**Background**

People who train at home in a spare room or cellar want one weight bench station for barbell pressing, flyes, leg extensions, leg curls, arm curls and lat pulldowns. They load it with their own plates and bar. Between sessions the room has other uses, so the station must fold against a wall.

**Goals**

- Carry a user of 120 kg and a 100 kg barbell on the rack.
- Take 50 kg of plates for leg work, arm curls and pulldowns, and 30 kg on each side for flyes.
- Rack height adjustable over at least 200 mm, in steps of no more than 100 mm.
- Backrest from flat to at least 60°, in steps of no more than 20°.
- Fly movement of at least 90° on each side; leg and arm curl movement of at least 70°.
- Pulldown travel of at least 600 mm, with the full weight of the plates felt at the hands.
- One person folds and unfolds it without tools, and it stays locked in both states.

**Constraints**

- Stored: no more than 1.05 m deep from the wall and 1.85 m high.
- In use: fits under a 2.2 m cellar ceiling.
- Mass: no more than 50 kg, so that two people can carry it.
- Plates have a 30.5 mm bore; the barbell is 30 mm thick.
- Indoor use, with sweat and some damp.
- Volume: 10,000 a year.
- The maker is a steel-tube furniture shop. Its bender cannot go tighter than a centre-line radius of three tube depths, and needs straight ends to grip.

## Design

## What the loads come to

A lying user with the barbell puts 1,200 + 1,000 = 2,200 N on the pads. I take 1,700 N in the middle of the backrest and 500 N on the seat. The second case is a user who sits down on the head end, which overhangs the fold bolt: 1,200 N at 270 mm behind the bolt. Plates add 500 N on the leg lever or the pulldown carriage, and 300 N on each fly arm.

## Getting a long bench into 1.05 m

| Choice | Option | Result at the brief's limits |
|---|---|---|
| Bench | Stays down | 1.64 m deep with its leg lever: too deep |
| | **Hinged on the rack, stands up between the posts** | about 945 mm deep, 1,665 mm high |
| Lat tower | Fixed behind the rack | about 990 mm from the seat's centre; the cable would come to the user at a slant |
| | Fixed in the front leg | lies level when folded: 1.9 m deep |
| | **Plugs into the front leg, stored on a stub at the rack** | 180 mm from the seat's centre |
| Crossmember | Straight between the uprights | runs through the place of the stored backrest |
| | **Bowed 141.5 mm forward** | the head end hangs behind it |
| Pulldown | Moving pulley, 2:1 | 250 N at the hands: misses the brief |
| | **One fixed pulley, 1:1** | full plate weight |

The uprights lean back 8°. This puts the barbell about 232 to 265 mm along the 410 mm floor tubes, so its weight falls well inside them.

## One family of square tubes

Tubes of 35, 42 and 50 mm telescope with plastic between them. The rack post slides in the upright, the mast plugs into the leg, and the carriage runs on the mast. Square tube needs no key against turning. Walls are 1.5 or 2 mm, to keep the mass down.

- **Beam**, 35 x 2: the fold bolt carries 1,700 x 750/830 + 500 x 180/830 = 1.64 kN. At the rest under the flat backrest, 288 mm along, that is 474 N m, or 180 MPa, and 450 at 2.5 times. Sitting on the head end is worse: 1,200 N x (270 + 288) mm = 670 N m on 2,635 mm³, or 254 MPa against a yield of 355. Home benches are tested at 2.5 times the user's weight, so the beam needs 670 N m x 2.5/355 MPa = 4,720 mm³. The two back rails, 25 x 1.5, share the same 670 N m, or 344 MPa on 974 mm³ each; they need 2,360 mm³ each, and so must be deeper. The 12 mm rod under them takes 1,200 x 715/157 = 5.5 kN, half at each end, 20.5 mm or more from the beam: 330 MPa even before the 2.5, so it must be thicker. These changes add mass. The sections are still to be worked out, with their room in the fold and the height of the pads.
- **Crossmember**, 35 x 2: taken as simply supported over 742 mm, 1.64 kN gives 305 N m and 116 MPa, or 290 at 2.5 times. On the head end, 1,200 x 314/2 = 188 N m of twist brings 113 MPa in all.

## Locking the fold

The beam turns 93° on an M10 bolt between two cheeks. A 10 mm pin locks it 63 mm from the bolt, through the beam's tail when stored and through a hole on the other side of the bolt when open. Both cheek holes therefore lie close to the crossmember. Sitting on the head end loads the pin with 1,200 x 270/63 = 5.1 kN, or 33 MPa in double shear. An R-clip keeps it in.

## Rack and backrest

Each post has four holes 80 mm apart and hangs on the plain 8 mm nose of a knob's stud. The whole 1,000 N on one nose is 20 MPa in shear. The stud's shoulder clamps the post against its liner.

A notched strut of two 4 mm plates props the backrest on a rod through the beam. It gives 0, 17, 31, 46, 61 and 77°. The flat notch has a square wall, so the backrest stays shut when it is stored head down. A torsion spring presses the strut on its rod.

## Levers that take plates

All plate pegs are 25 mm tube, which enters a 30.5 mm bore freely. The leg lever turns in plastic bushes on a plain bolt shank. Each fly arm turns on a cantilevered 11.9 mm axle. With 300 N of plates and 268 N at the roller's middle adding up, the axle sees about 43 N m in front of its collar, or 260 MPa, and up to 50 N m behind it, or 300 MPa, so it is hardened to class 10.9. A leg lever that is let fall can throw its outer plate, so its peg and both fly pegs have the same spring clip as the carriage. Four disc springs brake each pivot, so that an arm turned inward for storage stays up. Their friction, about 2 N m, is an estimate to be tested.

## The pulldown's end stop

When the user lets go, the cable's ball lands on the pulley guard with the 500 N of the plates behind it. Two drawn steel rims take it, an estimated 185 N each after friction in the carriage's bushes, or 250 N each with the rollers asked for below, and pass it through spacers to the pulley's bolt. The plastic covers only guide the cable. Falling plates strike far harder, so the cable must be longer by 56 mm and the buffer's squeeze, to land the carriage on its buffer first. 500 N falling the carriage's whole 840 mm brings 420 J, too much for 8 mm of rubber, so the buffer must be deeper too. Its depth and squeeze are to be worked out, and it is to be tested for that.

## Making 10,000 a year

| Pieces | Material | Process | What it asks of the shape |
|---|---|---|---|
| Straight tubes, mast, posts | S355 | saw, drill in jigs; mill the mast's slot | stock sections, round slot corners |
| Beam, lever, arms, crossmember, lever and carriage pegs, lat bar | S355 | bend, drill | radius of three depths or more, straight ends |
| Cheeks, flanges, lugs, collars, strut plates | S355 strip | blank and pierce | round corners, sound webs |
| Cradles, stay, bar rest | S355 strip | blank, bend | holes clear of the bends |
| Ball stops | S355 strip | blank, draw, trim | shallow rim |
| Fold pin, lock hook | S355 rod | bend, chrome | inside radius of a diameter or more |
| Fly axles | 23MnB4 | cold head, roll threads, harden | stepped round form |
| Liners, guides, slide bushes, covers | PP | injection mould | draft, even walls |
| Pulley | PA6 | mould round its bearing | slides for the groove |
| Pads | plywood, foam, coated cloth | rout, mould, sew, staple | round corners |
| Foam rollers, bar grips | foam | mould; cut from extruded tube | rounded edges; one section |
| Strut spring | spring steel | wind, phosphate | a load that winds it tighter |

Welded frames are powder coated; posts, cradles, pin and hook are chromed against wear. Bolts, washers, nuts, knobs, plugs, pivot bushes, bearing, disc springs, spring clips, chain, cable, screw links, strap handle and warning labels are bought.

## Order of assembly

1. Weld and coat the frames; press in plugs and bushes; stick the warnings on the uprights; upholster the pads.
2. Bolt the crossmember between the side frames; add posts and knobs.
3. Join beam, leg and stay; hinge and pin the beam.
4. Fit strut, spring, rails, back pad and seat.
5. Fit lever, rollers, hook, chain and curl bar, then the fly arms.
6. Build the tower and stand it on its stub, link the cable, and stand the curl pad on the other stub.

## Check against the brief

The changes still asked for, to the beam, back rails and their rest, cable, buffer and carriage, are not yet in the model below, and it must not be released without them.

- **User 120 kg, barbell 100 kg:** missed at 2.5 times the load, where the beam, back rails and their rest fall short, both under a lying user with the barbell and under one who sits on the head end. Crossmember, fold pin and knob nose hold by the sums above; the strut, the backrest's hinge, the crossmember's flanges and the welds are to be tested.
- **Plates of 50 and 30 kg:** missed for 50 kg that falls the carriage's whole way, until cable and buffer are worked out. The fly axle is sized above, but fatigue at its collar's 0.5 mm fillets is to be worked out; the ball stops and the rest of the load paths are to be tested.
- **Rack:** met. Seats at about 952 to 1,190 mm, in steps of 79 mm.
- **Backrest:** met. 77°, largest step 17°.
- **Flyes, 90°:** met with iron plates (at least 112°, estimated); not shown with three thick 340 mm cement plates, where about 92° is too close for an estimate. It is to be measured, and the collars set up to 8 mm nearer the arm, for about 1°, if it falls short; much more would bring the inner plate onto the frame bolts. Each peg's collar sits 32 mm from the arm's centre line. At 62 mm the outer cement plate would meet the upright at about 88°; each 8 mm nearer gives about 1°, so 30 mm gives nearly 4°. With the arm down, the inner plate still clears the frame bolts by about 10 mm.
- **Leg and arm curls, 70°:** met for leg work, with 97°; open for arm curls, where about 72° is only estimated. A full-size trial must settle it, and the post go farther from the bolster if need be. The curl post meets its pad 86 mm from the bolster's middle; at 66 mm the pad's lower end would leave only 68 to 72°. The middle height is the tightest: at 72° the centre of the lever's roller is 34 mm off the pad, which is the roller's radius.
- **Pulldown, 600 mm at full weight:** met on the pull, missed on the way back, where friction leaves an estimated 370 of the 500 N at the hands. The carriage needs rollers in place of its bushes, at extra cost; their size and mounting are to be worked out. The carriage has 840 mm, of which about 780 mm is left when the bar hangs free, since the ball then holds the carriage 56 mm above its buffer; the longer cable gives that back.
- **Folding without tools, locked in both states:** met, with pin and clip.
- **Stored depth and height:** met, about 945 and 1,665 mm.
- **Ceiling:** met. The lat bar on its rest reaches about 1.92 m.
- **Mass:** estimated at 37 to 42 kg before the changes; to be weighed with them.
- **Plates and bar:** met, with 25 mm pegs and cradles for a 30 mm bar.
- **Sweat and damp:** not shown. The strut and disc springs are only phosphated; they need a damp test, and zinc flake if they rust.
- **Bender and volume:** radius met, at 105 mm on 35 mm tube and 75 on 25; the shop has yet to confirm its grip on straight ends of 55 mm, and its capacity for 10,000 a year.

Trade-offs, accepted where nothing is left open:

- Stored width is 1,383 mm, because the wide lat bar stands out on its rest; without it the width is 1,222 mm.
- The cradles have no safety hooks, so plates must go on and off both ends in turn. A bar with plates at one end only can tip off and strike someone, so each upright carries a warning of this on its outer side. This stays open: a latch over the bar would pass the tipping on to the rack, whose stand must first be worked out, and the buyer has yet to say if a warning is enough.

- The leg knob's weld nut pulls on an unsupported tube wall; this is to be tested, and a backing plate added if the wall gives.
- The strut bolt's head has little room for a spanner.
- The tower's foot sleeve is loose and must be held when the tower is moved.

design.py (build123d, millimetres) builds the pieces and their assembly, and ends with product, the parts list, where each made piece names the folder of its shop programs. Its other words: bodies: what moves as one, the first standing still; joins: how the copies of a body hold; joints: a tree, each at 0 in the pose drawn; stops: copies that meet at the end of a range; couples: gears, screws, belts and cables; followers: pushed along until they touch; springs: their two ends; cables: drawn only; order: each copy with the way it comes from, and how far; show: about six seconds of the product at work; bends: pressed aside as the other moves; carries: the load of its use; yearly: how many are made in a year; spec: the ratings, loads, sizes and flows of such a product; turn: leaves its place by turning. Part 1 of 3:

FILE: design.py
"""Folding weight bench with rack, leg lever, butterfly arms, curl pad and lat tower, as it is stored."""
from math import acos, asin, cos, degrees, radians, sin, sqrt, tan

from build123d import *

# Stock. The square tubes telescope, 35 in 42 in 50, through plastic bushes. Rated for a 120 kg user, 100 kg on the rack, 50 on lever and tower, 30 on each arm.
BIG, MID, SMALL, STUB, RAIL, REST = 50, 42, 35, 30, 25, 20
WALL, STRONG, CORNER = 1.5, 2, 3  # walls and corner radius of the tubes
PEG, ROD, SLEEVE = 25, 10, 16  # the pegs take weight plates with a 30.5 mm bore
THIN, PLATE, TIGHT_R, PLATE_R, TAB_R = 3, 4, 4.5, 6, 4  # plates, the middle radius of a bend in each, and their corners
M6_HOLE, M8_HOLE, M10_HOLE, VENT = 6.6, 9, 11, 5
KNOB_HOLE, RACK_KNOB_HOLE = 12.5, 15  # for weld nuts DIN 929 M10 and M12
WELD_GAP, PLAY, ROD_CHAMFER = 0.4, 0.5, 1
BOW_R, PEG_R = 3 * SMALL, 3 * PEG
FLOOR_CAP, PLUG_GRIP = 5, 0.08
HEX = {6: (10, 4), 8: (13, 5.3), 10: (16, 6.4)}  # ISO 4017: across flats, head
WELD_NUT = {10: (17, 8), 12: (19, 10)}  # DIN 929: across flats, height
NUT = {8: (6.8, 9.2), 10: (8.4, 11.4)}  # ISO 10511: hexagon, whole height
NUT_CAP_D, NUT_CAP_H, NUT_CAP_T = 22, 26, 2  # plastic caps over the nuts and threaded ends of the fold and lever bolts
WASHER = {6: (6.4, 12, 1.6), 8: (8.4, 16, 1.6), 10: (10.5, 20, 2), 12: (13, 24, 2.5)}  # ISO 7089
LOCK_WASHER = (13, 19.5, 2.5)  # under the collar of the arm's axle; its teeth and wedges are left off
DISC, DISC_SET, DISCS = (12.2, 25, 0.9), 1.2, 4  # disc springs DIN 2093 B 25 in the arms' pivots, each pressed from 1.6 high to this, 710 N
SHIM = (12, 18, 1)  # DIN 988, between those springs and the bush
LEVER_BUSH, ARM_BUSH, BUSH_FLANGE = (10, 12, 18, 10), (12, 14, 20, 12), 1  # plastic bushes in the pivots: bore, outside, flange, length
SPACER_D, PAD_SPACER_D = 13, 10  # steel spacers keep the bolts from crushing tubes and plastic
DRAFT, SLIP = 0.55, 0.2  # of the mouldings, and their play on a tube
BARB, BARB_W, BARB_L, BARB_AT, BARB_HOLE = 0.7, 6, 3, 8, 9  # two barbs on each moulding snap into holes in its tube

# Rack. Heights are measured along the leaning uprights, from the floor tubes.
SPAN, HOLDER_L = 800, 100  # between the uprights; the stubs that hold the stored mast and curl post
FLOOR_L, ANCHOR_X, HOLDER_X = 410, 197, 377
UPRIGHT_X, LEAN, UPRIGHT_L, BRACE_REACH = 88, 8, 896, 197
CROSS_H, CROSS_BOW, CROSS_ANGLE, CROSS_BOLTS, CROSS_PLATE_L = 312, 141.5, 45, 90, 126
ARM_H, ARM_STOP_H, ARM_STOP_L, ARM_STOP_D, CAP_T, CAP_L = 401, 219, 50, 22, 3, 38
KNOB_H, KNOB_GAP, NOSE_D, NOSE_L = 866, 10, 8, 6  # the post hangs on the plain nose of the knob's stud, and the shoulder behind it clamps the post
POST_TOP, POST_L, POST_PITCH, POST_BELOW, POST_ABOVE = 1066, 350, 80, 2, 1  # four heights
CRADLE_T, CRADLE_W, HORN_ANGLE, HORNS = 5, 45, 60, (48, 118)  # the cradles take a 30 mm barbell
LINER_DEEP, LINER_RIM, GUIDE_DEEP, GUIDE_RIM, SKIN = 50, 2, 18, 2.5, 2.2
TONGUE_ROOT, TONGUE_ROOM, TONGUE_SLIT = 14, 0.9, 1.5  # the liner's barbs stand on tongues, with this room to the post behind them
PIVOT_OUT, PIVOT_H, LOCK_R, CHEEK_RIM, FOLD_TILT = 103, 352, 63, 17, 3
FOLD = 90 + FOLD_TILT

# Bench. Lengths are measured along the bench from the fold bolt, heights toward the pads.
BEAM_TAIL, BEAM_KINK, BEAM_BEND, BEAM_R, BEAM_END = 77, 400, 8.5, 300, 801
FLANGE_L, FLANGE_W, FLANGE_BOLTS = 110, 44, 80  # across the bench
BEARERS, BEARER_L, SEAT_SCREWS = (589, 660), 256, 190
HINGE_AT, RAIL_GAP, RAIL_END, RAIL_L, RAIL_REST_D = 445, 76, 20, 735, 12
STRUT_AT, BACK_SCREWS = 68, (348, -220)
STRUT_ANGLE, STRUT_L, STRUT_BACK, STRUT_FRONT, STRUT_GAP = 27.5, 537, 20, 12, 45
STRUT_TIE_AT = (525, -6)  # joins the two plates under the beam, and ends the backrest's rise
SPRING_D, SPRING_R, SPRING_PITCH, SPRING_COILS, SPRING_FREE = 3, 7.5, 3.2, 11, 75  # wound so much tighter than when free, it presses the strut on its rod with 1.5 to 2 N m
SPRING_LEGS, SPRING_LEG_WAY, SPRING_HOOK_R, SPRING_HOOK_L = (50, 36), -6, 6, 8  # on the back board, and to a hole in the far plate
NOTCH_FIRST, NOTCH_PITCH, NOTCHES, NOTCH_LIP, NOTCH_MOUTH = 122, 68, 6, 27, 17
LEG_TOP, FOOT_L, FOOT_HOLE, LEG_KNOB_X, HOOK_X = 105, 290, 90, -22, -130
CLAMP_D, CLAMP_L, SHANK_D = 16, 8, 12  # the leg knob's collar clamps the mast or curl post; in the empty leg its shank seats on the weld nut
STAY_W, STAY_TAB, STAY_ANGLE, STAY_LEG_X = 25, 30, 41, -168
LEVER_LOW, LEVER_CORNER, LEVER_BEND, LEVER_R, LEVER_UPPER = 911, 220, 105, 135, 327
LEVER_PIVOT_X, CHEEK_SLOPE, CHEEK_LAP, ROLLER_X, LEVER_OVER = 92, 31, 10, -196, 26
LEVER_PEG_X, LEVER_PEG = -159, (95, (-14, PEG_R), 216)
ROLLER_D, ROLLER_R, ROLLER_L, ROLLER_TUBE_L = 68, 5, 142, 324
COLLAR_D, COLLAR_T = 42, 2.5
EYE_R, EYE_OUT, EYE_DROP, EYE_HOLE_R, EYE_HOLE_STEP = 31, 28, 6, 20, 52
HOOK_D, HOOK_R, HOOK_REACH, HOOK_TIP = 8, 12, 113, 20
LINK_WIRE, LINK_L, LINK_W = 5, 52, 18  # screw links, inside
CHAIN_WIRE, CHAIN_PITCH, CHAIN_W, CHAIN_LEANS = 4, 26, 16, (6.5, 6.5, 6.5, 6.5, 0, 0, 0, 0)
CURL_BAR_L, GRIP_D, GRIP_L, TAB_W, TAB_REACH, TAB_HOLE = 390, 31, 125, 20, 38, 10

# Butterfly arms: slopes of the two branches as stored, their straights, and where peg and roller sit.
ARM_IN, ARM_OUT, ARM_INNER, ARM_OUTER, ARM_OVER = 28.5, 65, 312, 225, 26
ARM_SLEEVE_D, ARM_SLEEVE_L, ARM_PEG_L, ARM_PEG_TAIL, ARM_COLLAR = 18, 58, 290, 26, 32
AXLE_D, AXLE_FLATS, AXLE_COLLAR, AXLE_THREAD = 11.9, 18, 12, 17  # M10 at both ends

# Tower. Heights are measured from the foot of the mast. In use the mast, or the curl post, stands in the front leg, with the leg knob's stud through it.
MAST_L, PULLEY_H, REST_BOLT_H, MAST_LOCK_H, SLOT_W = 1536, 1453, 1514, 40, 27
PULLEY_R, PULLEY_W, GROOVE_R, CABLE_D, BALL_D = 48, 16, 42, 4, 28
BEARING = (10, 30, 9)  # 6200
COVER_R, COVER_EAR_R, COVER_EARS, COVER_TURN, COVER_T = 52, 66, 78, 48, 2
COVER_LUG, COVER_LUG_H, COVER_RIB, CABLE_SLOT = (7, 22), 39, 1.2, 6
COVER_SHUT = 45  # the rims meet only so many degrees each way, over the cable's wrap; beyond, it runs out free, also to the bar on its rest
BALL_STOP_T, BALL_STOP_BEND, BALL_STOP_HOLE = 2, 3, SPACER_D + WELD_GAP / 2  # the steel rim in each cover, which takes the cable's ball
BALL_STOP_PLAN = (60, -8, 20)  # its trim line: reach, and the x of its shoulders and nose
BAR_REST_L, BAR_REST_W, BAR_REST_DROP, BAR_LIP, BAR_LIP_ANGLE = 66, 26, 48, 12, 20
LAT_X, LAT_DROOP, LAT_BAR = -52, 10, (140, (26, PEG_R), 400, (26, PEG_R), 140)
CARRIAGE_H, CARRIAGE_L, FOOT_SLEEVE_L, CARRIAGE_PEG_H, REST_H, REST_L = 360, 148, 88, 458, 402, 70
CARRIAGE_PEG, LUG_X, LUG_R, LUG_EYE, CLIP_AT = (55, (12, PEG_R), 138), 56, 18, 25, 58
SKIRT, BUSH_END, BUSH_LIP = 20, 2.5, 4
STOP_W, BUFFER_T = 52, 8  # the collar and rubber ring that the carriage comes down on

# Pads
BOARD_T, PAD_T, CROWN, CLOTH = 12, 44, 13, 1
SEAM_LAP, CURL_CORE, CURL_LAP, CURL_TUCK_R = 6, -15, 140, 1.5  # seam allowance; the board's edge inside the bolster; the cover's end under the board
SEAT_AT, SEAT_L, SEAT_W, SEAT_CORNERS = 650, 274, 300, (60, 20)
BACK_AT, BACK_L, BACK_W, BACK_NECK, BACK_TAPER = 450, 740, 260, 146, 220
CURL_POST_L, CURL_SLOPE, CURL_LOCKS, CURL_POST_AT = 525, 45, (20, 60, 100), 86
CURL_L, CURL_W, BOLSTER_R, CURL_CROWN, CURL_NOTCH = 208, 380, 38, (25, 130), (55, 110)
CURL_PLATE, CURL_SCREWS = (38, 135, 110), [(x, y) for x in (65, 120) for y in (-40, 40)]
HANDLE_L, HANDLE_D, HANDLE_GRIP, STRAP_W, STRAP_DROP, STRAP_SWING = 130, 28, 38, 22, 132, 19


def polar(start, length, angle):
    return Vector(start) + Vector(cos(radians(angle)), sin(radians(angle))) * length


def tangent(angle, radius):
    """What a bend takes from each straight beside it."""
    return radius * tan(radians(abs(angle) / 2))


def square(size, wall=WALL):
    return {"type": "box", "w": size, "h": size, "wall": wall, "r": max(CORNER, 1.5 * wall)}


def pipe(d, wall):
    return {"type": "tube", "d": d, "wall": wall}


def rod(d):
    return {"type": "round", "d": d}


def flat(t, w):
    return {"type": "rect", "w": t, "h": w}


def profile(section):
    with BuildSketch() as cut:
        if section["type"] == "box":
            RectangleRounded(section["w"], section["h"], section["r"])
        elif section["type"] == "rect":
            Rectangle(section["w"], section["h"])
        else:
            Circle(section["d"] / 2)
        if "wall" in section:
            offset(amount=-section["wall"], mode=Mode.SUBTRACT)
    return cut.sketch


def hole(at, way, d, size, far_wall=True):
    """A hole across a tube of that size, through its centre line at this point: entry, direction, diameter, depth."""
    return Vector(at) - Vector(way) * size / 2, Vector(way), d, size if far_wall else size / 4


def barb_holes(size, length, *ends):
    """For a moulding at the start (0) or the end (1) of a tube."""
    return [hole(Z * abs(end * length - BARB_AT - BARB_L), X, BARB_HOLE, size) for end in ends]


def spacer_holes(at, way, d, spacer, size):
    """A bolt's hole, opened up in the first wall so that a spacer drops in."""
    return [hole(at, way, d, size), hole(at, way, spacer + PLAY / 2, size, False)]


def drill(holes):
    """The drills of these holes, to subtract."""
    return [Solid.make_cylinder(d / 2, depth + 2, Plane(at - way, z_dir=way)) for at, way, d, depth in holes]


def sawn(section, length, holes=(), mitres=(0, 0)):
    """A length of stock along z."""
    with BuildPart() as tube:
        with BuildSketch(Plane.XY.offset(-BIG)):
            add(profile(section))
        extrude(amount=length + 2 * BIG)
        split(bisect_by=Plane.XY.rotated((0, -mitres[0], 0)))
        split(bisect_by=Plane((0, 0, length), z_dir=Plane.XY.rotated((0, -mitres[1], 0)).z_dir), keep=Keep.BOTTOM)
        for bit in drill(holes):
            add(bit, mode=Mode.SUBTRACT)
    return tube.part


def route(start, heading, steps):
    """A centre line in the xy plane: straights, and bends as (angle to the left, radius)."""
    with BuildLine() as line:
        for step in steps:
            if isinstance(step, tuple):
                start = JernArc(start, polar((0, 0), 1, heading), step[1], step[0]) @ 1
                heading += step[0]
            else:
                start = Line(start, polar(start, step, heading)) @ 1
    return line.wire()


def bent(section, start, heading, steps, holes=()):
    """Stock bent along a route."""
    with BuildPart() as tube:
        with BuildSketch(Plane(start, polar((0, 0), 1, heading + 90), polar((0, 0), 1, heading))):
            add(profile(section))
        sweep(path=route(start, heading, steps))
        for bit in drill(holes):
            add(bit, mode=Mode.SUBTRACT)
    return tube.part


def outline(corners, inset=0):
    """A flat shape from its corners, each (x, y, radius)."""
    with BuildSketch() as shape:
        with BuildLine():
            FilletPolyline([c[:2] for c in corners], radius=[c[2] for c in corners], close=True)
        make_face()
        if inset:
            offset(amount=-inset)
    return shape.sketch


def oblong(length, width, r, x=0):
    return [(x + i * length / 2, j * width / 2, r) for i, j in ((-1, -1), (1, -1), (1, 1), (-1, 1))]


def blanked(t, corners, holes=(), window=None):
    """A flat piece on z = 0, with round holes (x, y, diameter) or a window (corners)."""
    with BuildPart() as plate:
        with BuildSketch():
            add(outline(corners))
            if window:
                add(outline(window), mode=Mode.SUBTRACT)
            for x, y, d in holes:
                with Locations((x, y)):
                    Circle(d / 2, mode=Mode.SUBTRACT)
        extrude(amount=t)
    return plate.part


def strap(section, start, heading, steps, corner, holes=()):
    """Flat strip, bent along a route, with round corners."""
    with BuildPart() as strip:
        add(bent(section, start, heading, steps))
        fillet([e for e in strip.edges() if abs(e.length - section["w"]) < 0.01 and min((e.center() - route(start, heading, steps) @ k).length for k in (0, 1)) < section["h"] / 2 + 0.01], corner)
        for bit in drill(holes):
            add(bit, mode=Mode.SUBTRACT)
    return strip.part


X, Y, Z = Vector(1, 0, 0), Vector(0, 1, 0), Vector(0, 0, 1)
UP, DOWN = (Align.CENTER, Align.CENTER, Align.MIN), (Align.CENTER, Align.CENTER, Align.MAX)
BOTH = (1, -1)

# ---------------------------------------------------------------- rack
FLOOR_TUBE = dict(section=square(BIG, STRONG), length=FLOOR_L - 2 * FLOOR_CAP, holes=[hole(Z * (ANCHOR_X - FLOOR_CAP), X, M10_HOLE, BIG)])
CROSS_HOLES = [CROSS_H + k * CROSS_BOLTS / 2 for k in BOTH]
UPRIGHT = dict(section=square(BIG), length=UPRIGHT_L, mitres=(LEAN, 0),
               holes=[*(hole(Z * h, Y, SLEEVE + PLAY / 2, BIG) for h in CROSS_HOLES), hole(Z * ARM_H, X, SLEEVE + PLAY / 2, BIG),
                      hole(Z * ARM_STOP_H, X, ARM_STOP_D + PLAY / 2, BIG), hole(Z * KNOB_H, -X, RACK_KNOB_HOLE, BIG, False), *barb_holes(BIG, UPRIGHT_L, 1)])
UPRIGHT_SLEEVE = dict(section=pipe(SLEEVE, 1.8), length=BIG)  # welded through the upright and dressed flush, for the frame bolts and the arm's axle
BRACE_MITRE = (90 - LEAN) / 2
BRACE_L = 2 * BRACE_REACH * sin(radians(BRACE_MITRE))
BRACE = dict(section=square(BIG), length=BRACE_L, mitres=(-BRACE_MITRE, BRACE_MITRE), holes=[hole(Z * BRACE_L / 2, X, VENT, BIG, False)])  # vent
HOLDER = dict(section=square(STUB), length=HOLDER_L)
ARM_STOP = dict(section=pipe(ARM_STOP_D, 2.5), length=BIG + ARM_STOP_L - CAP_T)
CROSS_HALF = SPAN / 2 - BIG / 2 - PLATE
CROSS_TRIM = 20
CROSS_SLANT = CROSS_BOW / sin(radians(CROSS_ANGLE)) - tangent(CROSS_ANGLE, BOW_R) + CROSS_TRIM
CROSS_MIDDLE = 2 * (CROSS_HALF - CROSS_BOW / tan(radians(CROSS_ANGLE)) - tangent(CROSS_ANGLE, BOW_R))
CROSSMEMBER = dict(section=square(SMALL, STRONG), start=polar((-CROSS_HALF, 0), -CROSS_TRIM, CROSS_ANGLE), heading=CROSS_ANGLE,
                   steps=(CROSS_SLANT, (-CROSS_ANGLE, BOW_R), CROSS_MIDDLE, (-CROSS_ANGLE, BOW_R), CROSS_SLANT))
CROSS_PLATE_HOLES = [(0, k * CROSS_BOLTS / 2, M10_HOLE) for k in BOTH]
CROSS_FLANGE = dict(t=PLATE, corners=oblong(BIG + 8, CROSS_PLATE_L, 4), holes=[*CROSS_PLATE_HOLES, (0, 0, VENT)])
BACKING_PLATE = dict(t=THIN, corners=oblong(BIG - 2, CROSS_PLATE_L, 3), holes=CROSS_PLATE_HOLES)
TAIL_WAY = LEAN - FOLD_TILT - BEAM_BEND - 90  # the beam's tail, seen from the upright
LOCK_STORED, LOCK_OPEN = polar((0, 0), LOCK_R, TAIL_WAY), polar((0, 0), -LOCK_R, TAIL_WAY + FOLD)
CHEEK_STEP = PIVOT_OUT - CROSS_BOW + SMALL / 2, CROSS_H + SMALL / 2 - PIVOT_H
CHEEK_END = LOCK_R + 14
FOLD_CHEEK = dict(t=PLATE, corners=[(CHEEK_RIM, CHEEK_RIM, 10), (-CHEEK_END, CHEEK_RIM, 3), (-CHEEK_END, CHEEK_STEP[1], 3), (*CHEEK_STEP, 2), (CHEEK_STEP[0], -CHEEK_END, 3), (CHEEK_RIM, -CHEEK_END, 10)],
                  holes=[(at.X, at.Y, ROD + PLAY) for at in (Vector(), LOCK_STORED, LOCK_OPEN)])
CHEEK_GAP = SMALL + 2 * PLAY
CLIP_HOLE, CLIP_FROM_TIP = 2.5, 11  # for an R-clip DIN 11024 behind the far cheek
FOLD_PIN = dict(section=rod(ROD), start=(0, 0), heading=0, steps=(60, (-90, 1.5 * ROD), 20), holes=[hole((CLIP_FROM_TIP, 0), Z, CLIP_HOLE, ROD)])
POST_HOLE = KNOB_H - POST_TOP + POST_L - PLAY / 2  # the post hangs on the knob's stud by the top of this hole
RACK_POST = dict(section=square(MID), length=POST_L,
                 holes=[*(hole(Z * (POST_HOLE + k * POST_PITCH), -X, NOSE_D + PLAY, MID, False) for k in range(-POST_ABOVE, POST_BELOW + 1)),
                        *barb_holes(MID, POST_L, 0)])
CRADLE_R = 1.5 * CRADLE_T
CRADLE = dict(section=flat(CRADLE_T, CRADLE_W), start=route((-MID / 2, CRADLE_T / 2), 180, ((-HORN_ANGLE, CRADLE_R), HORNS[0])) @ 1, heading=-HORN_ANGLE,
              steps=(HORNS[0], (HORN_ANGLE, CRADLE_R), MID, (HORN_ANGLE, CRADLE_R), HORNS[1]), corner=10)


def make_floor_tube():
    return sawn(**FLOOR_TUBE)


def make_upright():
    return sawn(**UPRIGHT)


def make_upright_sleeve():
    return sawn(**UPRIGHT_SLEEVE)


def make_brace():
    return sawn(**BRACE)


def make_holder():
    return sawn(**HOLDER)


def make_arm_stop():
    return sawn(**ARM_STOP)


def make_crossmember():
    with BuildPart() as cross:
        add(bent(**CROSSMEMBER))
        Box(2 * CROSS_HALF, SPAN, BIG, mode=Mode.INTERSECT)
    return cross.part


def make_cross_flange():
    return blanked(**CROSS_FLANGE)


def make_backing_plate():
    return blanked(**BACKING_PLATE)


def make_fold_cheek():
    return blanked(**FOLD_CHEEK)


def make_fold_pin():
    with BuildPart() as pin:
        add(bent(**FOLD_PIN))
        chamfer(pin.faces().filter_by(GeomType.PLANE).edges(), ROD_CHAMFER)
    return pin.part


def make_rack_post():
    return sawn(**RACK_POST)


def make_cradle():
    return strap(**CRADLE)


def block(size, r, z, height, taper=0):
    """A round-cornered square prism from z, which narrows by taper on its way."""
    with BuildPart() as prism:
        with BuildSketch(Plane.XY.offset(z)):
            RectangleRounded(size, size, r)
        extrude(amount=height, taper=taper)
    return prism.part


def barbs(face, way):
    """Two barbs that reach past the tube's face at this x, outward (1) or inward (-1). The tube ends on z = 0."""
    root, tip = face - way * PLAY, face + way * BARB
    with BuildPart() as two:
        with BuildSketch(Plane.XZ):
            Polygon((root, -BARB_AT), (tip, -BARB_AT), (tip, -BARB_AT - PLAY), (root, -BARB_AT - BARB_L - 1), align=None)
        extrude(amount=BARB_W / 2, both=True)
        mirror(about=Plane.YZ)
    return two.part


def windows(x):
    """Over the barbs, from this x outward: the mould reaches their catching faces through them."""
    with BuildPart() as two:
        with BuildSketch(Plane.XY.offset(-BARB_AT)):
            with Locations((x, 0)):
                Rectangle(BARB_AT, BARB_W, align=(Align.MIN, Align.CENTER))
        extrude(amount=2 * BARB_AT, taper=-DRAFT)
        mirror(about=Plane.YZ)
    return two.part

def liner_relief():
    """A slit at each side of the liner's barbs and a recess behind them, so that they spring in with the post in place."""
    with BuildPart() as relief:
        with BuildSketch(Plane.XY.offset(LINER_RIM)):
            Rectangle(BIG + 2, BARB_W + 2 * TONGUE_SLIT)
            Rectangle(BIG + 2, BARB_W - SLIP, mode=Mode.SUBTRACT)
            Rectangle(MID + 2 * TONGUE_ROOM + SLIP, BARB_W)
        extrude(amount=-LINER_RIM - TONGUE_ROOT, taper=DRAFT)
    return relief.part


LINER_BORE = dict(size=MID + 2 * SLIP, r=CORNER - PLAY, z=LINER_RIM, height=-LINER_DEEP - LINER_RIM, taper=-DRAFT)
BUSH_SOCKET = dict(size=MID + SLIP, r=CORNER, z=0, height=-SKIRT, taper=-DRAFT)
BUSH_LINING = dict(size=MID - 2 * STRONG - SLIP, r=CORNER + 1, z=0, height=-SKIRT, taper=DRAFT)  # inside the tube, whose wall backs it where the mast bears
BUSH_BORE = dict(size=SMALL + 2 * PLAY + SLIP, r=CORNER, z=BUSH_END + BUSH_LIP, height=-BUSH_LIP - BUSH_END - SKIRT, taper=DRAFT)
LINER_WINDOW, GUIDE_WINDOW, BUSH_WINDOW = MID / 2, MID / 2 - WALL - SKIN - PLAY, MID / 2 - BARB

def make_post_liner():
    """Snapped into the upright's mouth, where it fills the gap round the post; below that both its faces fall away."""
    with BuildPart() as liner:
        add(block(BIG, CORNER, 0, LINER_RIM))
        add(block(BIG - 2 * WALL - SLIP, CORNER - WALL, 0, -LINER_DEEP, DRAFT))
        add(barbs(BIG / 2 - WALL, 1))
        add([block(**LINER_BORE), liner_relief(), windows(LINER_WINDOW)], mode=Mode.SUBTRACT)
        with BuildSketch(Plane.YZ):  # a slot for the knob's stud
            Polygon((-7, KNOB_H - UPRIGHT_L + 8), (-8, -LINER_DEEP - 1), (8, -LINER_DEEP - 1), (7, KNOB_H - UPRIGHT_L + 8), align=None)
        extrude(amount=BIG, mode=Mode.SUBTRACT)
    return liner.part


def make_post_guide():
    # snapped into the foot of the post; it slides in the upright and stops under the liner
    with BuildPart() as guide:
        add(block(BIG - 2 * WALL - 2 * SLIP, CORNER, 0, GUIDE_RIM))
        add(block(MID - 2 * WALL - SLIP, CORNER - WALL, 0, -GUIDE_DEEP, DRAFT))
        add(barbs(MID / 2 - WALL, 1))
        add([block(MID - 2 * WALL - 2 * SKIN, 1, -GUIDE_DEEP, GUIDE_DEEP, DRAFT), windows(GUIDE_WINDOW)], mode=Mode.SUBTRACT)
    return guide.part


def make_slide_bush():
    """Snapped over the end of a 42 tube, which it lines; a 35 tube slides in it."""
    with BuildPart() as bush:
        add(block(MID + 2 * SKIN + 3 * SLIP, CORNER + SKIN, -SKIRT, SKIRT + BUSH_END, DRAFT))
        add(block(SMALL + 2 * SKIN + 2 * SLIP, CORNER + SKIN, BUSH_END, BUSH_LIP, DRAFT))
        add(block(**BUSH_SOCKET), mode=Mode.SUBTRACT)
        add(block(**BUSH_LINING))
        add(block(**BUSH_BORE), mode=Mode.SUBTRACT)
        add(barbs(MID / 2, -1))
        add(windows(BUSH_WINDOW), mode=Mode.SUBTRACT)
    return bush.part


# ---------------------------------------------------------------- bench
FLOOR_DROP = BIG + PIVOT_H * cos(radians(LEAN)) + PIVOT_OUT * sin(radians(LEAN))  # height of the fold bolt
BEAM_RISE, BEAM_WAY = BEAM_KINK * tan(radians(BEAM_BEND)), 90 - BEAM_BEND
BEAM_TOP, BEAM_UNDER = BEAM_RISE + SMALL / 2, BEAM_RISE - SMALL / 2
RAIL_X = BEAM_TOP + SLEEVE / 2
STRUT_HINGE = Vector(RAIL_X, STRUT_AT)
STRUT_ROD_AT = polar(STRUT_HINGE, NOTCH_FIRST, 90 + STRUT_ANGLE)
LEG_Y = BEAM_END + 2 * PLATE + MID / 2
RIVET_HEAD = 1.5
STAY_START = Vector(STAY_LEG_X - STAY_TAB / 2, LEG_Y - MID / 2 - RIVET_HEAD - PLATE / 2)
STAY_KNEE = STAY_START.X + STAY_TAB + tangent(STAY_ANGLE, PLATE_R)
STAY_RUN = (BEAM_UNDER - PLATE / 2 - STAY_KNEE) / cos(radians(STAY_ANGLE))
STAY_BEAM_Y = STAY_START.Y - STAY_RUN * sin(radians(STAY_ANGLE)) - tangent(90 - STAY_ANGLE, PLATE_R) - STAY_TAB / 2
STAY = dict(section=flat(PLATE, STAY_W), start=STAY_START, heading=0, corner=6,
            steps=(STAY_TAB, (-STAY_ANGLE, PLATE_R), STAY_RUN - tangent(STAY_ANGLE, PLATE_R) - tangent(90 - STAY_ANGLE, PLATE_R), (STAY_ANGLE - 90, PLATE_R), STAY_TAB),
            holes=[hole((STAY_LEG_X, STAY_START.Y), Y, M8_HOLE, PLATE), hole((BEAM_UNDER - PLATE / 2, STAY_BEAM_Y), X, M8_HOLE, PLATE)])
BEAM = dict(section=square(SMALL, STRONG), start=polar((0, 0), -BEAM_TAIL, BEAM_WAY), heading=BEAM_WAY,
            steps=(BEAM_TAIL + BEAM_KINK / cos(radians(BEAM_BEND)) - tangent(BEAM_BEND, BEAM_R), (BEAM_BEND, BEAM_R), BEAM_END - BEAM_KINK - tangent(BEAM_BEND, BEAM_R)),
            holes=[*(hole(polar((0, 0), k * LOCK_R, BEAM_WAY), Z, ROD + PLAY, SMALL) for k in (-1, 0, 1)),
                   hole(STRUT_ROD_AT, Z, ROD + 0.2, SMALL), *spacer_holes((BEAM_RISE, STAY_BEAM_Y), X, M8_HOLE, SPACER_D, SMALL)])
STAY_SPACER = dict(section=pipe(SPACER_D, 1.2), length=SMALL - STRONG)
PAD_SPACER = dict(section=pipe(PAD_SPACER_D, WALL), length=RAIL - WALL)
END_FLANGE = dict(t=PLATE, corners=oblong(FLANGE_W, FLANGE_L, 8), holes=[(0, k * FLANGE_BOLTS / 2, M10_HOLE) for k in BOTH])
SEAT_BEARER = dict(section=square(RAIL), length=BEARER_L, holes=[h for k in BOTH for h in spacer_holes(Z * (BEARER_L + k * SEAT_SCREWS) / 2, -X, M6_HOLE, PAD_SPACER_D, RAIL)])
HINGE_SLEEVE = dict(section=pipe(SLEEVE, 2.8), length=RAIL_GAP - 2 * PLAY)
HINGE_ROD = dict(section=rod(ROD), length=RAIL_GAP + 2 * RAIL + 4)  # welded in its sleeve; the beads are dressed flush for the rails
STRUT_ROD = dict(section=rod(ROD), length=STRUT_GAP + 2 * PLATE + 24)
STRUT_TIE = dict(section=rod(ROD), length=STRUT_GAP)
STRUT_SLEEVE = dict(section=HINGE_SLEEVE["section"], length=(RAIL_GAP - STRUT_GAP) / 2 - PLAY)
RAIL_REST = dict(section=rod(RAIL_REST_D), length=RAIL_GAP + 2 * RAIL)
RAIL_REST_X = RAIL_X - (RAIL + RAIL_REST_D) / 2
RAIL_REST_Y = (RAIL_REST_X * cos(radians(BEAM_BEND)) - (SMALL + RAIL_REST_D) / 2) / sin(radians(BEAM_BEND))
# The spring, seen from the strut: its wire runs from the back board, clockwise round the bolt, and on along the strut.
SPRING_WAY = -STRUT_ANGLE - degrees(asin(((RAIL - SPRING_D) / 2 - SPRING_R) / SPRING_LEGS[0]))
SPRING_TURN = 360 * SPRING_COILS + 180 + SPRING_WAY - SPRING_LEG_WAY
SPRING_END = polar((0, 0), SPRING_R, SPRING_LEG_WAY + 90) + Z * (SPRING_HOOK_R - STRUT_GAP / 2)
SPRING_START = polar((0, 0), SPRING_R, SPRING_WAY - 90) + Z * (SPRING_END.Z + SPRING_PITCH * SPRING_TURN / 360)
SPRING_TIPS = polar(SPRING_START, SPRING_LEGS[0], SPRING_WAY), polar(SPRING_END, SPRING_LEGS[1] + SPRING_HOOK_R, SPRING_LEG_WAY) - Z * (SPRING_HOOK_R + SPRING_HOOK_L)
RAIL_FOOT = HINGE_AT + RAIL_END - RAIL_L
BACK_RAIL = dict(section=square(RAIL), length=RAIL_L,
                 holes=[*(hole(Z * (y - RAIL_FOOT), Y, ROD + 0.5, RAIL) for y in (HINGE_AT, STRUT_AT)), *(h for y in BACK_SCREWS for h in spacer_holes(Z * (y - RAIL_FOOT), -X, M6_HOLE, PAD_SPACER_D, RAIL))])


def notch(seat):
    """One hooked notch of the strut: the rod comes in at the mouth and bears on the closed end."""
    half, lip = ROD / 2 + PLAY, seat + NOTCH_LIP
    end = seat - ROD / 2
    return [(lip + NOTCH_MOUTH + 3, STRUT_FRONT, 3), (lip + NOTCH_MOUTH - 4, 1, 4), (lip, -half, 8), (end, -half, ROD / 2), (end, half, ROD / 2), (lip - 3, half, 3), (lip + 4, STRUT_FRONT, 1.5)]


def latch_notch(seat):
    # the square far wall of the flat notch latches the backrest on its rest, also when stored, until the strut is lifted off the rod by hand
    end, catch = seat - ROD / 2, seat + ROD / 2 + PLAY
    return [(catch, STRUT_FRONT, 3), (catch, -ROD / 2, 3), (end, -ROD / 2, 3), (end, 2, 10), (end - 3, STRUT_FRONT, 2)]


STRUT_PLATE = dict(t=PLATE, holes=[(0, 0, SLEEVE + WELD_GAP / 2), (SPRING_TIPS[1].X, SPRING_TIPS[1].Y - (VENT - SPRING_D) / 2, VENT)],
                   corners=[(-STRUT_FRONT, STRUT_FRONT, 11.5), (-STRUT_FRONT, -STRUT_FRONT, 11.5), (10, -STRUT_FRONT, 20), (50, -STRUT_BACK, 20), (STRUT_L, -STRUT_BACK, 9), (STRUT_L, STRUT_FRONT, 7),
                            *(c for k in reversed(range(NOTCHES)) for c in (notch if k else latch_notch)(NOTCH_FIRST + k * NOTCH_PITCH))])
LEG_FOOT = MID - FLOOR_DROP
FRONT_LEG = dict(section=square(MID, STRONG), length=LEG_TOP - LEG_FOOT,
                 holes=[*spacer_holes(Z * (LEG_KNOB_X - LEG_FOOT), -X, KNOB_HOLE, CLAMP_D + PLAY / 2, MID), hole(Z * (HOOK_X - LEG_FOOT), Y, HOOK_D + 0.5, MID), hole(Z * (STAY_LEG_X - LEG_FOOT), -X, M10_HOLE, MID, False),
                        *barb_holes(MID, LEG_TOP - LEG_FOOT, 1)])
FOOT = dict(section=square(MID), length=FOOT_L, holes=[hole(Z * (FOOT_L / 2 + k * FOOT_HOLE), X, M10_HOLE, MID) for k in BOTH])
LEVER_ARC = Vector(LEVER_CORNER - tangent(LEVER_BEND, LEVER_R), LEVER_LOW + LEVER_R)
LEVER_PIVOT = Vector(LEVER_PIVOT_X, LEVER_ARC.Y - sqrt(LEVER_R**2 - (LEVER_PIVOT_X - LEVER_ARC.X) ** 2))
ROLLERS = Vector(ROLLER_X, LEVER_LOW), polar((LEVER_CORNER, LEVER_LOW), LEVER_UPPER, LEVER_BEND)
LEVER = dict(section=square(SMALL, STRONG), start=(ROLLER_X - LEVER_OVER, LEVER_LOW), heading=0,
             steps=(LEVER_ARC.X - ROLLER_X + LEVER_OVER, (LEVER_BEND, LEVER_R), LEVER_UPPER + LEVER_OVER - tangent(LEVER_BEND, LEVER_R)),
             holes=[*(hole(at, Z, PEG + 2 * PLAY, SMALL) for at in ROLLERS), hole(LEVER_PIVOT, Z, SLEEVE + PLAY / 2, SMALL), hole((LEVER_PEG_X, LEVER_LOW), Y, PEG + PLAY / 2, SMALL)])
CHEEK_FOOT = LEG_Y + MID / 2 - CHEEK_LAP - LEVER_PIVOT.Y
CHEEK_NOSE = polar((0, 0), MID / 2, 90 - CHEEK_SLOPE)
LEVER_CHEEK = dict(t=THIN, holes=[(0, 0, ROD + 0.5)],
                   corners=[*((CHEEK_FOOT * tan(radians(CHEEK_SLOPE)) + k * MID / 2 / cos(radians(CHEEK_SLOPE)), CHEEK_FOOT, 2) for k in (-1, 1)),
                            *((*tuple(polar(CHEEK_NOSE, k * MID / 2, -CHEEK_SLOPE))[:2], MID / 2 - 1) for k in BOTH)])
LEVER_SLEEVE = dict(section=pipe(SLEEVE, 2.5), length=MID - 2 * BUSH_FLANGE - 2 * PLAY, bore=LEVER_BUSH[1])
BUMPER_T = 3
LEVER_PEG_START = Vector(LEVER_PEG_X, LEG_Y + MID / 2 + BUMPER_T)
LEVER_PEG_TUBE = dict(section=pipe(PEG, STRONG), start=LEVER_PEG_START, heading=90, steps=LEVER_PEG)
EYE_HOLES = [polar((EYE_OUT, 0), EYE_HOLE_R, k * EYE_HOLE_STEP) for k in (-1, 0, 1)]
EYE_PLATE = dict(t=PLATE, holes=[(p.X, p.Y, M10_HOLE) for p in EYE_HOLES],
                 corners=[(SMALL / 2, -EYE_R, 2), (EYE_OUT + EYE_R, -EYE_R, EYE_R - 0.5), (EYE_OUT + EYE_R, EYE_R, EYE_R - 0.5), (SMALL / 2, EYE_R, 2)])
ROLLER_TUBE = dict(section=pipe(PEG, STRONG), length=ROLLER_TUBE_L)
HOOK_OUT = MID / 2 + 7
LOCK_HOOK = dict(section=rod(HOOK_D), start=(HOOK_OUT, 0), heading=180, steps=(HOOK_OUT + MID / 2 + 1, (-90, HOOK_R), HOOK_REACH - 2 * HOOK_R, (-90, HOOK_R), MID - 10))
CURL_BAR = dict(section=pipe(PEG, STRONG), length=CURL_BAR_L)
BAR_GRIP = dict(section=pipe(GRIP_D, (GRIP_D - PEG + 1) / 2), length=GRIP_L)
BAR_EYE = dict(t=THIN, holes=[(TAB_REACH, 0, TAB_HOLE)],
               corners=[(PEG / 2, TAB_W / 2, 1.5), (PEG / 2, -TAB_W / 2, 1.5), *((TAB_REACH + TAB_W / 2, k * TAB_W / 2, TAB_W / 2 - 0.5) for k in (-1, 1))])


def make_beam():
    return bent(**BEAM)


def make_stay_spacer():
    return sawn(**STAY_SPACER)


def make_pad_spacer():
    return sawn(**PAD_SPACER)


def make_end_flange():
    return blanked(**END_FLANGE)


def make_seat_bearer():
    return sawn(**SEAT_BEARER)


def make_hinge_sleeve():
    return sawn(**HINGE_SLEEVE)


def make_hinge_rod():
    return sawn(**HINGE_ROD)


def make_strut_rod():
    return sawn(**STRUT_ROD)


def make_rail_rest():
    return sawn(**RAIL_REST)


def make_strut_tie():
    return sawn(**STRUT_TIE)


def make_strut_sleeve():
    return sawn(**STRUT_SLEEVE)


def make_strut_spring():
    # its close coils are drawn as a plain ring
    with BuildPart() as spring:
        with Locations(Z * (SPRING_START.Z + SPRING_END.Z) / 2):
            Cylinder(SPRING_R + SPRING_D / 2 + 0.02, SPRING_START.Z - SPRING_END.Z + SPRING_D + 0.04)
        Hole(SPRING_R - SPRING_D / 2 - 0.02)
        with Locations(SPRING_START):
            add(bent(rod(SPRING_D), (0, 0), SPRING_WAY, SPRING_LEGS[:1]))
        with Locations(Plane(SPRING_END, polar((0, 0), 1, SPRING_LEG_WAY), polar((0, 0), 1, SPRING_LEG_WAY + 90))):
            add(bent(rod(SPRING_D), (0, 0), 0, (SPRING_LEGS[1], (90, SPRING_HOOK_R), SPRING_HOOK_L)))
    return spring.part


def make_back_rail():
    return sawn(**BACK_RAIL)


def make_strut_plate():
    return blanked(**STRUT_PLATE)


def make_front_leg():
    return sawn(**FRONT_LEG)


def make_foot():
    return sawn(**FOOT)


def make_lever_cheek():
    return blanked(**LEVER_CHEEK)


def make_stay():
    return strap(**STAY)


def make_lever():
    return bent(**LEVER)


def bushed(section, length, bore):
    with BuildPart() as sleeve:
        add(sawn(section, length))
        Hole(bore / 2)
    return sleeve.part


def make_lever_sleeve():
    return bushed(**LEVER_SLEEVE)


def make_lever_peg():
    return bent(**LEVER_PEG_TUBE)


def make_peg_collar():
    with BuildPart() as collar:
        Cylinder(COLLAR_D / 2, COLLAR_T, align=UP)
        Hole((PEG + WELD_GAP) / 2)
    return collar.part


def make_eye_plate():
    return blanked(**EYE_PLATE)


def make_roller_tube():
    return sawn(**ROLLER_TUBE)


def make_foam_roller():
    with BuildPart() as roller:
        Cylinder(ROLLER_D / 2, ROLLER_L, align=UP)
        fillet(roller.edges().filter_by(GeomType.CIRCLE), ROLLER_R)
        Hole((PEG - 1) / 2)
    return roller.part


def make_lock_hook():
    with BuildPart() as hook:
        add(bent(**LOCK_HOOK))
        knee = route(LOCK_HOOK["start"], LOCK_HOOK["heading"], LOCK_HOOK["steps"]) @ 1
        with Locations(Plane(knee, X, Y)):
            add(bent(rod(HOOK_D), (0, 0), 0, ((-90, HOOK_R), HOOK_TIP)))
        chamfer(hook.faces().filter_by(GeomType.PLANE).edges(), ROD_CHAMFER)
    return hook.part


def make_curl_bar():
    return sawn(**CURL_BAR)


def make_bar_grip():
    return sawn(**BAR_GRIP)


def make_bar_eye():
    return blanked(**BAR_EYE)


# ---------------------------------------------------------------- butterfly; x points outward from the pivot, y up
ARM_ROLLER_END = route((0, 0), 180, ((-ARM_IN, BOW_R), ARM_INNER)) @ 1
ARM_PEG_END = route((0, 0), 0, ((ARM_OUT, BOW_R), ARM_OUTER)) @ 1
ARM_ROLLER_AT, ARM_PEG_AT = polar(ARM_ROLLER_END, ARM_OVER, -ARM_IN), polar(ARM_PEG_END, -ARM_OVER, ARM_OUT)
FLY_ARM = dict(section=square(SMALL, STRONG), start=ARM_ROLLER_END, heading=-ARM_IN, steps=(ARM_INNER, (ARM_IN + ARM_OUT, BOW_R), ARM_OUTER),
               holes=[hole((0, 0), Z, ARM_SLEEVE_D + PLAY / 2, SMALL), hole(ARM_ROLLER_AT, Z, PEG + PLAY / 2, SMALL), hole(ARM_PEG_AT, polar((0, 0), 1, ARM_OUT + 90), PEG + PLAY / 2, SMALL)])
ARM_SLEEVE = dict(section=pipe(ARM_SLEEVE_D, 2.5), length=ARM_SLEEVE_L, bore=ARM_BUSH[1])
ARM_PEG = dict(section=pipe(PEG, STRONG), length=ARM_PEG_L)
ARM_ROLLER_TUBE = dict(section=pipe(PEG, STRONG), length=SMALL + ROLLER_L + 3)
AXLE_SEAT = LOCK_WASHER[2]  # lengths along the axle are measured from the upright's face
ARM_FACE = AXLE_SEAT + AXLE_COLLAR + WASHER[12][2] + ARM_SLEEVE_L + 2 * BUSH_FLANGE
DISC_SEAT = ARM_FACE + SHIM[2]
AXLE_SHOULDERS = 2 - BIG, DISC_SEAT + DISCS * DISC_SET  # the rear one ends short of its washer, so that the hand nut clamps


def make_fly_arm():
    return bent(**FLY_ARM)


def make_arm_sleeve():
    return bushed(**ARM_SLEEVE)


def make_arm_axle():
    """The hand nut draws its collar against the upright. The lock nut is tight on the front shoulder, which sets the disc springs: their 2 N m of friction keeps the stored arm up."""
    rear, front = AXLE_SHOULDERS
    with BuildPart() as axle:
        with Locations((0, 0, rear)):
            Cylinder(AXLE_D / 2, front - rear, align=UP)
        chamfer(axle.edges().sort_by(Axis.Z)[0], (AXLE_D - ROD) / 2)
        with Locations((0, 0, rear - AXLE_THREAD)):
            Cylinder(ROD / 2, front - rear + 2 * AXLE_THREAD, align=UP)
        with BuildSketch(Plane.XY.offset(AXLE_SEAT)):
            RegularPolygon(AXLE_FLATS / 2, 6, major_radius=False)
        extrude(amount=AXLE_COLLAR)
        fillet(axle.edges().filter_by(GeomType.CIRCLE).filter_by_position(Axis.Z, AXLE_SEAT, AXLE_SEAT + AXLE_COLLAR), PLAY)
    return axle.part


def make_arm_peg():
    return sawn(**ARM_PEG)


def make_arm_roller_tube():
    return sawn(**ARM_ROLLER_TUBE)


# ---------------------------------------------------------------- tower
MAST = dict(section=square(SMALL, STRONG), length=MAST_L,
            holes=[hole(Z * PULLEY_H, Y, ROD + 0.5, SMALL), hole(Z * REST_BOLT_H, Y, M10_HOLE, SMALL), hole(Z * MAST_LOCK_H, X, KNOB_HOLE, SMALL)])
SLOT_FOOT, SLOT_R = PULLEY_H - COVER_R - 5, 6
MAST_SPACER = dict(section=pipe(SPACER_D, 1.2), length=SMALL - 2 * STRONG)

PULLEY_SPACER = dict(section=pipe(SPACER_D, 1.2), length=(SMALL - BEARING[2]) / 2 - STRONG)
MAST_COLLAR = dict(t=THIN, corners=oblong(STOP_W, STOP_W, 6), window=oblong(SMALL + 0.3, SMALL + 0.3, CORNER))
BUFFER = dict(t=BUFFER_T, corners=oblong(STOP_W, STOP_W, 6), window=oblong(SMALL - PLAY, SMALL - PLAY, CORNER))

CARRIAGE_TUBE = dict(section=square(MID, STRONG), length=CARRIAGE_L, holes=barb_holes(MID, CARRIAGE_L, 0, 1))
FOOT_SLEEVE = dict(section=square(MID), length=FOOT_SLEEVE_L, holes=barb_holes(MID, FOOT_SLEEVE_L, 0, 1))  # loose on the mast; in use it lies on the front leg
PLATE_REST = dict(section=square(REST), length=REST_L)
CARRIAGE_PEG_TUBE = dict(section=pipe(PEG, STRONG), start=(MID / 2, CARRIAGE_PEG_H), heading=0, steps=CARRIAGE_PEG)
CABLE_LUG = dict(t=THIN, holes=[(0, 0, PEG + WELD_GAP), (LUG_EYE, 0, TAB_HOLE)],
                 corners=[(-LUG_R, -LUG_R, LUG_R - 0.5), (LUG_EYE + TAB_W / 2, -LUG_R, LUG_R - 0.5), (LUG_EYE + TAB_W / 2, LUG_R, LUG_R - 0.5), (-LUG_R, LUG_R, LUG_R - 0.5)])
LAT_BAR_TUBE = dict(section=pipe(PEG, STRONG), start=route((LAT_BAR[2] / 2, 0), 0, LAT_BAR[3:]) @ 1, heading=180 + LAT_BAR[1][0],
                    steps=tuple((-s[0], s[1]) if isinstance(s, tuple) else s for s in LAT_BAR))
BAR_REST_UNDER = MAST_L + THIN - REST_BOLT_H  # from its bolt
BAR_SADDLE = (BAR_REST_DROP - 2 * THIN, (-90, TIGHT_R), SMALL - 2 * THIN, (-90, TIGHT_R), BAR_REST_DROP - 2 * THIN)


def make_mast():
    with BuildPart() as mast:
        add(sawn(**MAST))
        with BuildSketch(Plane.YZ):
            with Locations((0, MAST_L)):
                RectangleRounded(SLOT_W, 2 * (MAST_L - SLOT_FOOT), SLOT_R)
        extrude(amount=SMALL, both=True, mode=Mode.SUBTRACT)
    return mast.part


def make_mast_spacer():
    return sawn(**MAST_SPACER)


def make_pulley_spacer():
    return sawn(**PULLEY_SPACER)


def make_mast_collar():
    return blanked(**MAST_COLLAR)


def make_buffer():
    return blanked(**BUFFER)


def make_bar_rest():
    """A saddle over the mast's head, with a tongue and a lip for the lat bar. The bolt is its origin."""
    with BuildPart() as rest:
        with Locations(Plane.YZ):
            add(strap(flat(THIN, SMALL), (-(SMALL + THIN) / 2, BAR_REST_UNDER - THIN - BAR_SADDLE[0]), 90, BAR_SADDLE, TAB_R, [hole((0, 0), X, M10_HOLE, BIG)]))
        with Locations(Plane.XZ):
            add(strap(flat(THIN, BAR_REST_W), (0, BAR_REST_UNDER + THIN / 2), 180, (BAR_REST_L, (-BAR_LIP_ANGLE, TIGHT_R), BAR_LIP), TAB_R))
        fillet(rest.edges().filter_by(Axis.Z).filter_by(lambda e: abs(e.center().X + SMALL / 2) + abs(abs(e.center().Y) - BAR_REST_W / 2) < 0.01), THIN / 2 - 0.1)
    return rest.part


def make_pulley():
    # moulded round its bearing, with a lip on each side of it
    w, bore, side, web = PULLEY_W / 2, BEARING[1] / 2, BEARING[2] / 2, 1.5
    hub, rim = bore + 3, GROOVE_R - 3
    half = [(bore, side), (bore - 1.5, side), (bore - 1.4, side + 2), (hub - 0.2, side + 2), (hub, web), (rim, web), (rim + 1, w - 4), (PULLEY_R - 2, w), (PULLEY_R, w), (PULLEY_R, w - 2), (GROOVE_R, 2.5)]
    with BuildPart() as pulley:
        with BuildSketch(Plane.XZ) as section:
            Polygon(*((r, -z) for r, z in half), *half[::-1], align=None)
            fillet(section.vertices().filter_by(lambda v: abs(v.X - GROOVE_R) < 0.01), 3)
        revolve(axis=Axis.Z)
    return pulley.part


def cover_plan():
    ear = degrees(asin(COVER_R / COVER_EAR_R))
    with BuildSketch() as plan:
        Circle(COVER_R)
        for k in BOTH:
            corners = [polar((0, 0), COVER_R, k * (COVER_EARS - 90 + ear)), polar((0, 0), COVER_EAR_R, k * COVER_EARS), polar((0, 0), COVER_R - 2, k * (COVER_EARS + 22)), (0, 0)]
            Polygon(*corners[::k], align=None)
    return plan.sketch


COVER_OUT = SLOT_W / 2 - 0.3
COVER_IN = COVER_OUT - COVER_T


def ball_stop_plan(inset=0):
    reach, shoulder, nose = BALL_STOP_PLAN
    return outline([(-reach, -reach, 1), (shoulder, -reach, 1), (nose, 0, reach / 2), (shoulder, reach, 1), (-reach, reach, 1)], inset)


def ball_stop_form(inset=0):
    """The drawn cup as a solid, so far under its outside."""
    with BuildPart() as form:
        Cylinder(COVER_R - inset, COVER_IN - inset, align=UP)
        fillet(form.edges().sort_by(Axis.Z)[-1], BALL_STOP_BEND + BALL_STOP_T - inset)
    return form.part


def make_ball_stop():
    """Half a steel cup, welded on the pulley's spacer. The cable runs between two of them, and its ball lands on their rims with the carriage's load."""
    with BuildPart() as stop:
        add(ball_stop_form())
        add(ball_stop_form(BALL_STOP_T), mode=Mode.SUBTRACT)
        with BuildSketch(Plane.XY.offset(CABLE_SLOT / 2)):
            add(ball_stop_plan())
            Circle(BALL_STOP_HOLE / 2, mode=Mode.SUBTRACT)
        extrude(amount=COVER_IN, mode=Mode.INTERSECT)
    return stop.part


def make_pulley_cover():
    """Half of the guard. The halves meet on z = 0, and leave a slot for the cable through both ears and between them."""
    outer, inside = COVER_OUT, SMALL - 2 * STRONG
    with BuildPart() as cover:
        extrude(cover_plan(), outer, taper=DRAFT)
        with BuildSketch():
            offset(cover_plan(), -COVER_T + 0.2)
        extrude(amount=COVER_IN, taper=DRAFT, mode=Mode.SUBTRACT)
        extrude(ball_stop_plan(-PLAY), COVER_IN, taper=DRAFT, mode=Mode.SUBTRACT)  # between the ears the steel ball stop is the rim
        with BuildSketch():  # the cable's slot
            Polygon((0, 0), *(polar((0, 0), 3 * COVER_R, a) for a in (COVER_SHUT, 130, 230, 360 - COVER_SHUT)), align=None)
        extrude(amount=CABLE_SLOT / 2, taper=3, mode=Mode.SUBTRACT)
        with BuildSketch(Plane.XY.offset(outer)):  # this key lies between the mast's walls, so that neither half can turn
            Rectangle(inside - 4 * SLIP, BIG, rotation=COVER_TURN)
            Rectangle(inside - 4 * SLIP, BIG, rotation=-COVER_TURN, mode=Mode.INTERSECT)
            offset(amount=-COVER_RIB, mode=Mode.SUBTRACT)
        extrude(amount=inside / 2 - PLAY - outer)
        with BuildSketch(Plane.XY.offset(outer)):  # the lug beside the mast
            with Locations(Rot(0, 0, -COVER_TURN) * Pos(-(SMALL + COVER_LUG[0]) / 2 - PLAY, COVER_LUG_H)):
                Rectangle(*COVER_LUG)
            offset(amount=-COVER_RIB, mode=Mode.SUBTRACT)
        extrude(amount=THIN)
        with Locations((0, 0, outer)):  # the boss ends with the steel spacer in it, which clamps the bearing's inner ring
            Cylinder(10, inside / 2 - outer, align=UP)
        with Locations((0, 0, SMALL / 2)):
            Cone(SPACER_D / 2 + 0.2, SPACER_D / 2 + 0.05, SMALL / 2, align=DOWN, mode=Mode.SUBTRACT)
    return cover.part


def make_carriage_tube():
    return sawn(**CARRIAGE_TUBE)


def make_foot_sleeve():
    return sawn(**FOOT_SLEEVE)


def make_plate_rest():
    return sawn(**PLATE_REST)


def make_carriage_peg():
    return bent(**CARRIAGE_PEG_TUBE)


def make_cable_lug():
    return blanked(**CABLE_LUG)


def make_lat_bar():
    return bent(**LAT_BAR_TUBE)


# ---------------------------------------------------------------- pads; the board's underside is z = 0
CURL_POST = dict(section=square(SMALL, STRONG), length=CURL_POST_L, mitres=(0, -CURL_SLOPE), holes=[hole(Z * h, X, KNOB_HOLE, SMALL) for h in CURL_LOCKS])
CURL_POST_PLATE = dict(t=PLATE, corners=oblong(CURL_PLATE[1] - CURL_PLATE[0], CURL_PLATE[2], 6, sum(CURL_PLATE[:2]) / 2), holes=[(x, y, M6_HOLE) for x, y in CURL_SCREWS])
SEAT_PLAN = [(x, y, SEAT_CORNERS[x > 0]) for x, y, _ in oblong(SEAT_L, SEAT_W, 0)]
BACK_PLAN = [(x, k * w / 2, r) for k in (-1, 1) for x, w, r in ((0, BACK_NECK, 20), (BACK_TAPER, BACK_W, 300), (BACK_L, BACK_W, 50))[::-k]]
CURL_PLAN = [(x, k * w / 2, r) for k in (-1, 1)
             for x, w, r in ((-2 * BOLSTER_R, CURL_W, 5), (CURL_L, CURL_W, 60), (CURL_L, CURL_NOTCH[1], 25), (CURL_L - CURL_NOTCH[0], CURL_NOTCH[1], 25))[::-k]]
SEAT_NUTS = [(SEAT_AT - y, k * SEAT_SCREWS / 2) for y in BEARERS for k in BOTH]
BACK_NUTS = [(BACK_AT - y, k * (RAIL_GAP + RAIL) / 2) for y in BACK_SCREWS for k in BOTH]
TEE_HOLE, BOLSTER_Z = 8, PAD_T - BOLSTER_R
CURL_TUCK = degrees(acos((BOLSTER_Z + CLOTH / 2 + CURL_TUCK_R) / (BOLSTER_R - CLOTH / 2 + CURL_TUCK_R)))  # where the cover leaves the bolster for the board's underside
CURL_TUCK_X = (BOLSTER_R - CLOTH / 2 + CURL_TUCK_R) * sin(radians(CURL_TUCK))
